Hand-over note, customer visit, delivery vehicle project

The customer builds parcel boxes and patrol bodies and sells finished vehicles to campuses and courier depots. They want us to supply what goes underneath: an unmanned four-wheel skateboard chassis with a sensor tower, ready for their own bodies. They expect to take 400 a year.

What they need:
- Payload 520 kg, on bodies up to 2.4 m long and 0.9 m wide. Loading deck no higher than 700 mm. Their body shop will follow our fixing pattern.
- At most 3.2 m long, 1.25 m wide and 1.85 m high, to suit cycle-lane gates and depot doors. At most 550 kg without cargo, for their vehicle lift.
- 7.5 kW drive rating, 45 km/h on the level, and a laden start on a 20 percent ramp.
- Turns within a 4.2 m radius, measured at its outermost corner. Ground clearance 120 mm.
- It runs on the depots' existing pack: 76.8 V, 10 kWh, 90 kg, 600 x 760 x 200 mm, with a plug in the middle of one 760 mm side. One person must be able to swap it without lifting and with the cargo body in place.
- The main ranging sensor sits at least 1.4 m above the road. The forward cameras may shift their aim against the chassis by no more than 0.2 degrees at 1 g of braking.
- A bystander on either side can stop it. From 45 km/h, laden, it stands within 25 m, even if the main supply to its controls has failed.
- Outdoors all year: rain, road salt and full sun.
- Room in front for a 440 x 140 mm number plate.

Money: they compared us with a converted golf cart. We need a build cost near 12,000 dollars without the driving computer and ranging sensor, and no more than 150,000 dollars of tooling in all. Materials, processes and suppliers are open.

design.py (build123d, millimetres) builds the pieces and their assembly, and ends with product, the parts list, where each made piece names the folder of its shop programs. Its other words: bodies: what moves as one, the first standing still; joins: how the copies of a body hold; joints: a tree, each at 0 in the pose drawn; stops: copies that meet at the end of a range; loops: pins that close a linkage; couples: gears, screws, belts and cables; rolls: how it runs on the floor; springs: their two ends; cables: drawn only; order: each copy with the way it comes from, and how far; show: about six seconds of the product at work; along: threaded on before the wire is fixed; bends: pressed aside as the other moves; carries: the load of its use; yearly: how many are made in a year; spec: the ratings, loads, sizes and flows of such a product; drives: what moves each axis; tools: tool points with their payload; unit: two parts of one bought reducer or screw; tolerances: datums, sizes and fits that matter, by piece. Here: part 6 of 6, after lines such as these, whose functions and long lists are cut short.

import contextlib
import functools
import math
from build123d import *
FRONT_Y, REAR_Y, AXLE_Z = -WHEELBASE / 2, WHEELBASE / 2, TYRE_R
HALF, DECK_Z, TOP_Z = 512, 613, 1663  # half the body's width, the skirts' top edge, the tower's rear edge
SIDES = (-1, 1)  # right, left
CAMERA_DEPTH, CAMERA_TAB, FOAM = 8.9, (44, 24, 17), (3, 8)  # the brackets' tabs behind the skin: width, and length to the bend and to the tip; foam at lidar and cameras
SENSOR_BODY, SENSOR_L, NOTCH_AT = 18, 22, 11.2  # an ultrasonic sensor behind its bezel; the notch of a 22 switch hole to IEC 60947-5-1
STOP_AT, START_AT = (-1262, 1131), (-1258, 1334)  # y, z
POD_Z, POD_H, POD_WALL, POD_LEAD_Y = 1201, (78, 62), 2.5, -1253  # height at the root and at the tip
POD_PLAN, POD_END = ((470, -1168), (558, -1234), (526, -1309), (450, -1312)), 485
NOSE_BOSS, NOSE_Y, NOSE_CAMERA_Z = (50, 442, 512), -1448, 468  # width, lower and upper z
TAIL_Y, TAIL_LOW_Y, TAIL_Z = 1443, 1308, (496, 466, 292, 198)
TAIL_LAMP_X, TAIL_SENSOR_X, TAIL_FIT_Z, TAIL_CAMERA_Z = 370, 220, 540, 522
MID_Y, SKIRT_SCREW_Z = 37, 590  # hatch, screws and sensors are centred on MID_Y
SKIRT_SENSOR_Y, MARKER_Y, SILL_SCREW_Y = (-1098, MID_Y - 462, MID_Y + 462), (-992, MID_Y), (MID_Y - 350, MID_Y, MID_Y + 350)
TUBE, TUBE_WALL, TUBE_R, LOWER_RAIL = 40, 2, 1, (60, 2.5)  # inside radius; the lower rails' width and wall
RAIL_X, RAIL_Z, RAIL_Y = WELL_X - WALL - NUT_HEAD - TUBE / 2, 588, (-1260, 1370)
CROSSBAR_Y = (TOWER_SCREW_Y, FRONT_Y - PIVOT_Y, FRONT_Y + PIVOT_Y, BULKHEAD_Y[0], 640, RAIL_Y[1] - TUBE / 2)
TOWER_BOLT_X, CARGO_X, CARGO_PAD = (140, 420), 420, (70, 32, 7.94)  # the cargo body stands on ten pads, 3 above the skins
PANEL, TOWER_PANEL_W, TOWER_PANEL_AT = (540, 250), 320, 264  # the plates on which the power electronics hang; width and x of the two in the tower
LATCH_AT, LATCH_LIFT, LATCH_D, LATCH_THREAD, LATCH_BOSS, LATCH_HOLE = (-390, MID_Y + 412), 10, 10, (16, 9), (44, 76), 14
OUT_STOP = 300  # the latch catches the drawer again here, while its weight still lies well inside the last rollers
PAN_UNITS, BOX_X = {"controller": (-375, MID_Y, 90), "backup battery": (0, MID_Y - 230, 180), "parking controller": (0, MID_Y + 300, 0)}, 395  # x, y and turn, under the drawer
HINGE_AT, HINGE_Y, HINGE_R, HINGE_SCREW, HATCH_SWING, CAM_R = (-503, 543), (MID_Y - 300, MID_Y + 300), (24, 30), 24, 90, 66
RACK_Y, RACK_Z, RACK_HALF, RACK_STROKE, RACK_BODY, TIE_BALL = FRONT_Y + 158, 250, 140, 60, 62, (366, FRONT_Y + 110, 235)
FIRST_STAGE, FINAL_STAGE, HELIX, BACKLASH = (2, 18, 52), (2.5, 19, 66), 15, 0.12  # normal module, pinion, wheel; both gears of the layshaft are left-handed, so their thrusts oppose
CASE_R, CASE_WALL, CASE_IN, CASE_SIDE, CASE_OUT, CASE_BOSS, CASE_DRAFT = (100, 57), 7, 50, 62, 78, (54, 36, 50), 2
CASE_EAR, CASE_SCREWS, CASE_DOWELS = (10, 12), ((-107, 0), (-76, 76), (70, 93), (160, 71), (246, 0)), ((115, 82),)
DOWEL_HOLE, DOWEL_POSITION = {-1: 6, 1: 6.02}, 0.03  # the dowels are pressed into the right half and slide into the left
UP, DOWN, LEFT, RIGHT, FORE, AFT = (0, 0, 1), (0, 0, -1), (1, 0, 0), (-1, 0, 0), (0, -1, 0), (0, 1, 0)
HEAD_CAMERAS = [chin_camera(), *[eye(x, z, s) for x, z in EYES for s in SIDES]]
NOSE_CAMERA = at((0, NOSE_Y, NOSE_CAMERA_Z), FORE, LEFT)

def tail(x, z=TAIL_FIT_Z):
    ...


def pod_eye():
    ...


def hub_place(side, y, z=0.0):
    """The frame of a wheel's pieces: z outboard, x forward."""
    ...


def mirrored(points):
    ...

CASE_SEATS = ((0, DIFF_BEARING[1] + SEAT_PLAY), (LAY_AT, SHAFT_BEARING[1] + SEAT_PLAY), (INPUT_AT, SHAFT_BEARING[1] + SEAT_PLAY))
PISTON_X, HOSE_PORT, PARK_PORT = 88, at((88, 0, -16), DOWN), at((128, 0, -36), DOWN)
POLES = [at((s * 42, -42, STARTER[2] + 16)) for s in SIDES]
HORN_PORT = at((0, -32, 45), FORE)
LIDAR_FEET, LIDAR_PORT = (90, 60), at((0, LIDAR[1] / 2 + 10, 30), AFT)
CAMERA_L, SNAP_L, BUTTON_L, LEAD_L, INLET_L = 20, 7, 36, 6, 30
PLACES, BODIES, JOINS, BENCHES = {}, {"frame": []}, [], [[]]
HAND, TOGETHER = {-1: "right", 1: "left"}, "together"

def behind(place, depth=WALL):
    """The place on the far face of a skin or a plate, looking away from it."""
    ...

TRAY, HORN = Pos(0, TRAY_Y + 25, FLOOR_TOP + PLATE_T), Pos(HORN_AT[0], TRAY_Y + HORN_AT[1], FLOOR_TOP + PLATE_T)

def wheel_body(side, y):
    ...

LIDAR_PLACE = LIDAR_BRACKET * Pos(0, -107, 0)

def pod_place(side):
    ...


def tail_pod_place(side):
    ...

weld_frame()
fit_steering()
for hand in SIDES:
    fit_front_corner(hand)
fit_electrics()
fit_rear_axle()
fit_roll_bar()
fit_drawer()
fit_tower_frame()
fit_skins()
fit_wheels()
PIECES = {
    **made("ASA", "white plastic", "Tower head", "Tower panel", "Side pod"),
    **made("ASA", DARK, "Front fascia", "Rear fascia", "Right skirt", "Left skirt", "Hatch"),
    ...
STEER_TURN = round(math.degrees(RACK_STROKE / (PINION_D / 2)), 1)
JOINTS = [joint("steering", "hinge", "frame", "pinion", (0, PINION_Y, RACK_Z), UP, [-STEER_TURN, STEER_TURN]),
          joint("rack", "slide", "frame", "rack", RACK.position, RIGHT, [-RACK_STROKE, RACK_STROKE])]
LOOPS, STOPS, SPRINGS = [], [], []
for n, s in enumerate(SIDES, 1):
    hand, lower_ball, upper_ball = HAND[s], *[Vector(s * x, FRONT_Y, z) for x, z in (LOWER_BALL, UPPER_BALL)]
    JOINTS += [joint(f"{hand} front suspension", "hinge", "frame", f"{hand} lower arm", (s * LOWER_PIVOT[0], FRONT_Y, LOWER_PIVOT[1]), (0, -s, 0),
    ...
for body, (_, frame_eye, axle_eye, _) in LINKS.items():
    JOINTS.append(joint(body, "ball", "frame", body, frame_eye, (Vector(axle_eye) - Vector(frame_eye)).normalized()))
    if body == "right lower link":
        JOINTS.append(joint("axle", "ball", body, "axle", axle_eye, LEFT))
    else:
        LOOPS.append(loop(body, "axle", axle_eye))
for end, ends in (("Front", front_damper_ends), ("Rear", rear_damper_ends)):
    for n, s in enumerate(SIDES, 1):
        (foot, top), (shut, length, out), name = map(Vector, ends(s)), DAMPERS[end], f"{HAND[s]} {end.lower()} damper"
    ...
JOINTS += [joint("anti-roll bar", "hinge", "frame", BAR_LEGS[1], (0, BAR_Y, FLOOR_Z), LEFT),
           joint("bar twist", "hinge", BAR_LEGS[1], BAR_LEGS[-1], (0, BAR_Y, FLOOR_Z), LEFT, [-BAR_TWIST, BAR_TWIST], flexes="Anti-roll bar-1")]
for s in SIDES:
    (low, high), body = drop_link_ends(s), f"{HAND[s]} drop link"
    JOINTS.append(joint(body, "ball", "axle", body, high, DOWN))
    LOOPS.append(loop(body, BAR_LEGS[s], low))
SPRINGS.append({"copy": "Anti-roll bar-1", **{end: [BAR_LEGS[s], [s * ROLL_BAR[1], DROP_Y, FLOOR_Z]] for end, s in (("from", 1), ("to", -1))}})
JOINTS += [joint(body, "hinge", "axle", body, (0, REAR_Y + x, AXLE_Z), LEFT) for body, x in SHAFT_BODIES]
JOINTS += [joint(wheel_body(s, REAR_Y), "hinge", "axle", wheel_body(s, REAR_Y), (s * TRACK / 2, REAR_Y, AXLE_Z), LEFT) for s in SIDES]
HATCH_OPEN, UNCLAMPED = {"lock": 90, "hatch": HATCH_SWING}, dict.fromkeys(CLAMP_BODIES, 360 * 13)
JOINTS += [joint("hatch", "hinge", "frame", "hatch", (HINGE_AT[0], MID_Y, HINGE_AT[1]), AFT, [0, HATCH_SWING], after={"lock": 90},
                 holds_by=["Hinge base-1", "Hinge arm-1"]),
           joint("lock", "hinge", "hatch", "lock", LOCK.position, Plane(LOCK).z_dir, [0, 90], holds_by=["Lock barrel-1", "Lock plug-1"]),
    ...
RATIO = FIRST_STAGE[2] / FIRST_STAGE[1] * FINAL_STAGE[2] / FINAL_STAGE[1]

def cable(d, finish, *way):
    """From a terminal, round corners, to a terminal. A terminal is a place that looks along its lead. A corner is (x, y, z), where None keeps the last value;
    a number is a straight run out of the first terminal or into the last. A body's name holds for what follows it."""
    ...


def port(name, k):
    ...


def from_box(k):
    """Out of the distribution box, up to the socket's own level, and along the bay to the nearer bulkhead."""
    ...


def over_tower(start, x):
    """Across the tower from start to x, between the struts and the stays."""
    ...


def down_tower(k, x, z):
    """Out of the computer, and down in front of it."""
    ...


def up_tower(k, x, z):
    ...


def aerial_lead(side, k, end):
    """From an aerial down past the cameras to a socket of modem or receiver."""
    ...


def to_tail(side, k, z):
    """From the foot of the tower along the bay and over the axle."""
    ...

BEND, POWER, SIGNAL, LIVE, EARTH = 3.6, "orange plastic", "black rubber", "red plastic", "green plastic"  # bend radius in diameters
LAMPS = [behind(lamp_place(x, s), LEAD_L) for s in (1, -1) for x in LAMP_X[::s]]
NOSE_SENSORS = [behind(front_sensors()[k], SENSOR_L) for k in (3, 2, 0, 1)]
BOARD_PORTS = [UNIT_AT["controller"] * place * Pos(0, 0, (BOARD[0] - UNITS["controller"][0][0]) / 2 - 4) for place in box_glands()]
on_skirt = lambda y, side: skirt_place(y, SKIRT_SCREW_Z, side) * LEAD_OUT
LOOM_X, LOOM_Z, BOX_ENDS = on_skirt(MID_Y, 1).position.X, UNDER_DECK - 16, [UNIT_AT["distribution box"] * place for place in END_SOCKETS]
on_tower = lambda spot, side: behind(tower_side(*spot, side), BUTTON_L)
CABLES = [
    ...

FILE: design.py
    cable(7, SIGNAL, port("backup battery", 4), 50, (-170, None, None), (None, 430, 236), 41, port("parking controller", 1)),
    cable(8, SIGNAL, *from_box(3), (290, -520, None), (220, -590, 500), (-30, None, None), 46, port("brake actuator", 4)),
    *[cable(9, finish, *from_box(4 + k), (322 - 12 * k, -530, 520), (None, -1060, None), 115 - 12 * k, TRAY * POLES[k] * Pos(0, 0, 12 * k))
      for k, finish in enumerate((SIGNAL, LIVE))],
    cable(4, SIGNAL, *from_box(6), (298, -530, 535), (None, -1250, None), (160, None, 400), 40, HORN * HORN_PORT),
    cable(6, SIGNAL, *from_box(7), (322, -530, 535), (None, -1230, None), 50, LAMPS[0]),
    *[cable(4, SIGNAL, a, 30, 30, b) for a, b in zip(LAMPS, LAMPS[1:])],
    cable(8, SIGNAL, *from_box(8), (310, -530, 550), (None, -1290, None), (422, None, 700), (None, None, 1120), 93.5, port("computer", 17)),
    cable(6, SIGNAL, *from_box(9), (322, -530, 552), (None, -1270, None), (420, None, 700), 50, on_tower(STOP_AT, 1)),
    cable(6, SIGNAL, on_tower(STOP_AT, 1), 80, (None, -1330, 1160), (-380, None, None), 80, on_tower(STOP_AT, -1)),
    *[cable(4, SIGNAL, on_tower(STOP_AT, s), 30, 30, on_tower(START_AT, s)) for s in SIDES],
    cable(6, SIGNAL, *from_box(14), (270, 600, 505), (240, 760, None), (None, 1270, None), (TAIL_LAMP_X, 1310, None), 60, behind(tail(TAIL_LAMP_X), LEAD_L)),
    cable(4, SIGNAL, behind(tail(TAIL_LAMP_X), LEAD_L), 30, (300, None, 505), (-300, None, None), 30, behind(tail(-TAIL_LAMP_X), LEAD_L)),
    cable(9, SIGNAL, BOARD_PORTS[1], (None, 262, None), (BOX_X, None, BOX_ENDS[1].position.Z), BOX_ENDS[1]),
    cable(5, SIGNAL, BOARD_PORTS[0], (None, -200, None), (-285, -380, 250), (None, -490, None), (None, None, 470), (-275, -560, 545), (None, -1290, None), (-420, None, 700),
          (None, None, 1030), 48.5, port("receiver", 0)),
    cable(7, SIGNAL, BOX_ENDS[2], (None, 330, None), (300, 435, 240), 46, port("parking controller", 2)),
    cable(5, SIGNAL, port("computer", 0), (None, None, 1090), *over_tower(TOWER_PANEL_AT, -TOWER_PANEL_AT), 108.5, port("modem", 3)),
    *[aerial_lead(s, k, port(name, n)) for s, k, name, n in ((1, 0, "modem", 2), (1, 1, "modem", 1), (-1, 0, "modem", 0), (-1, 1, "receiver", 1))],
    cable(6, SIGNAL, *up_tower(6, 125, 1480), (None, -1235, 1557), 44, LIDAR_PLACE * LIDAR_PORT),
    cable(3, SIGNAL, *up_tower(2, 45, 1500), 20, behind(HEAD_CAMERAS[0], CAMERA_DEPTH + CAMERA_L)),
    *[cable(3, SIGNAL, *up_tower(k, (place * Pos(0, 0, -90)).position.X, place.position.Z - 60), 30, behind(place, CAMERA_DEPTH + CAMERA_L))
      for k, place in zip((4, 8, 3, 10), HEAD_CAMERAS[1:])],
    cable(3, SIGNAL, *down_tower(5, 170, 420), (30, -1415, None), 13, behind(NOSE_CAMERA, CAMERA_L)),
    cable(3, SIGNAL, *down_tower(1, -170, 515), *to_tail(-1, 0, 515), 50, behind(tail(0, TAIL_CAMERA_Z), CAMERA_L)),
    cable(3, SIGNAL, *down_tower(15, 300, 456), 20, NOSE_SENSORS[0]),
    *[cable(3, SIGNAL, a, 13, (None, None, 425), (*tuple((b * Pos(0, 0, 13)).position)[:2], None), 13, b) for a, b in zip(NOSE_SENSORS, NOSE_SENSORS[1:])],
]
for s in SIDES:
    left, side_sensors = s > 0, [on_skirt(y, s) for y in SKIRT_SENSOR_Y]
    CABLES += [
        cable(3, SIGNAL, *up_tower(12 + 2 * left, s * 380, POD_Z + 40), (s * 450, -1275, POD_Z), 42, behind(pod_place(s) * pod_eye(), CAMERA_L)),
        cable(3, SIGNAL, *down_tower(7 + 2 * left, s * 190, 520), *to_tail(s, 1, 520), (s * 400, 1340, 515), 45, behind(tail_pod_place(s), LEAD_L)),
        cable(3, SIGNAL, *down_tower(11 + 2 * left, s * 260, LOOM_Z), (s * 446, -1255, None), (None, SKIRT_SENSOR_Y[0], None), (s * LOOM_X, None, None), side_sensors[0]),
        *[cable(3, SIGNAL, a, 12, 12, b) for a, b in (side_sensors[:2], side_sensors[1:], [on_skirt(y, s) for y in MARKER_Y])],
        cable(3, SIGNAL, side_sensors[2], 12, (None, 1130, None), (None, None, LOOM_Z - 8), (s * 440, None, None), (None, 1395, TAIL_FIT_Z), 41,
              behind(tail(s * TAIL_SENSOR_X), SENSOR_L)),
        cable(3, SIGNAL, from_box(10 + left)[0], (None, None, LOOM_Z), (s * 430, MID_Y + 30, None), (s * 460, MID_Y, None), (s * LOOM_X, None, None), on_skirt(MID_Y, s)),
        cable(6, SIGNAL, port("parking controller", 3 * left), (None, 560, None), (s * 262, 640, None), "axle", 98, hub_place(s, REAR_Y) * PARK_PORT),
        cable(8, SIGNAL, port("brake actuator", 2 + left), (None, -640 + 20 * left, None), (s * 140, -700, 505), (None, -800, 445), (None, -1050, None), (s * 230, None, None),
              f"{HAND[s]} knuckle", (s * 320, -1040, 280), 55, hub_place(s, FRONT_Y) * HOSE_PORT),
        cable(8, SIGNAL, port("brake actuator", 0 + left), (None, -600 - 12 * left, None), (-320 + 12 * left, None, 500), (None, 640 + 20 * left, None),
              (s * 243, None, 495), (None, None, 250), "axle", 137, hub_place(s, REAR_Y) * HOSE_PORT)]

product = {
    "name": "Unmanned four-wheel skateboard chassis",
    "yearly": 400,
    "pieces": PIECES,
    "bodies": BODIES,
    "joins": JOINS,
    "joints": JOINTS,
    "loops": LOOPS,
    "stops": STOPS,
    "springs": SPRINGS,
    "couples": [{"follows": "rack", "drive": "steering", "ratio": RACK_STROKE / STEER_TURN, "between": ["Rack-1", "Pinion-1"], "unit": True},
                {"follows": "layshaft", "drive": "differential", "ratio": -FINAL_STAGE[2] / FINAL_STAGE[1], "between": ["Layshaft-1", "Final gear-1"]},
                {"follows": "rotor", "drive": "layshaft", "ratio": -FIRST_STAGE[2] / FIRST_STAGE[1], "between": ["Motor shaft-1", "Lay gear-1"]},
                *[{"follows": wheel_body(s, REAR_Y), "drive": "differential", "ratio": 1, "between": [f"Side gear-{n}", "Differential cage-1"], "unit": True}
                  for n, s in enumerate(SIDES, 1)]],
    "bends": [[f"{rubber}-{n}", other] for n in (1, 2)
              for rubber, other in (("Bellows", f"Tie rod-{n}"), ("Bellows", "Rack-1"), ("Buffer", "Hatch-1"), ("Drawer buffer", "Battery pack-1"))],
    "drives": [{"joint": "differential", "by": ["Stator-1", "Rotor-1"], "rated": round(0.95 * 30 * RATIO), "peak": round(0.95 * 75 * RATIO),
                "speed": round(6 * 6000 / RATIO), "brake": True},
               {"joint": "steering", "by": ["Steering motor-1", "Steering output-1"], "rated": 26, "peak": 43, "speed": 370}],
    "rolls": {"along": list(FORE), "wheels": [[wheel_body(s, y), f"Tyre-{1 + (s > 0) + 2 * (y > 0)}"] for y in (FRONT_Y, REAR_Y) for s in SIDES],
              "driven_by": "left rear wheel"},
    "tools": [{"on": "Cargo pad-3", "at": [0, (CROSSBAR_Y[1] + CROSSBAR_Y[-1]) / 2, RAIL_Z + TUBE / 2 + CARGO_PAD[2]], "payload_kg": 520}],
    "carries": [{"on": [f"Cargo pad-{n + 1}" for n in range(len(PLACES["Cargo pad"]))], "newtons": 5100}],
    # The dowel holes are reamed in one set-up with the joint face and the bearing seats, so any two halves of the gear case go together
    "tolerances": {half: {"datums": [[0, CASE_R[0] - CASE_WALL / 2, 0], *[[x, d / 2, CASE_IN + 5] for x, d in CASE_SEATS[::2]]],
                          "features": [{"at": [x, y, CASE_EAR[1] / 2], "size": "H7", "position": DOWEL_POSITION} for x, y in mirrored(CASE_DOWELS)]}
                   for half in ("Right gear case", "Left gear case")},
    "cables": CABLES,
    "order": BENCHES[0],
    "show": [{"light": True, "seconds": 0.3}, {"move": {"differential": 360}, "seconds": 1.5}, {"move": {"steering": 240}, "seconds": 0.7},
             {"move": {"steering": -240}, "seconds": 1},
             {"move": {"steering": 0, "lock": 90}, "seconds": 0.6}, {"move": {"hatch": HATCH_SWING}, "seconds": 0.7},
             {"move": {**UNCLAMPED, "latch": LATCH_LIFT}, "seconds": 0.7}, {"move": {"drawer": OUT_STOP}, "seconds": 1}],
    "spec": {"size": [2 * POD_PLAN[1][0], TAIL_Y - NOSE_Y, TOP_Z], "grams": 460000, "volts": 76.8, "watts": 7500},
}
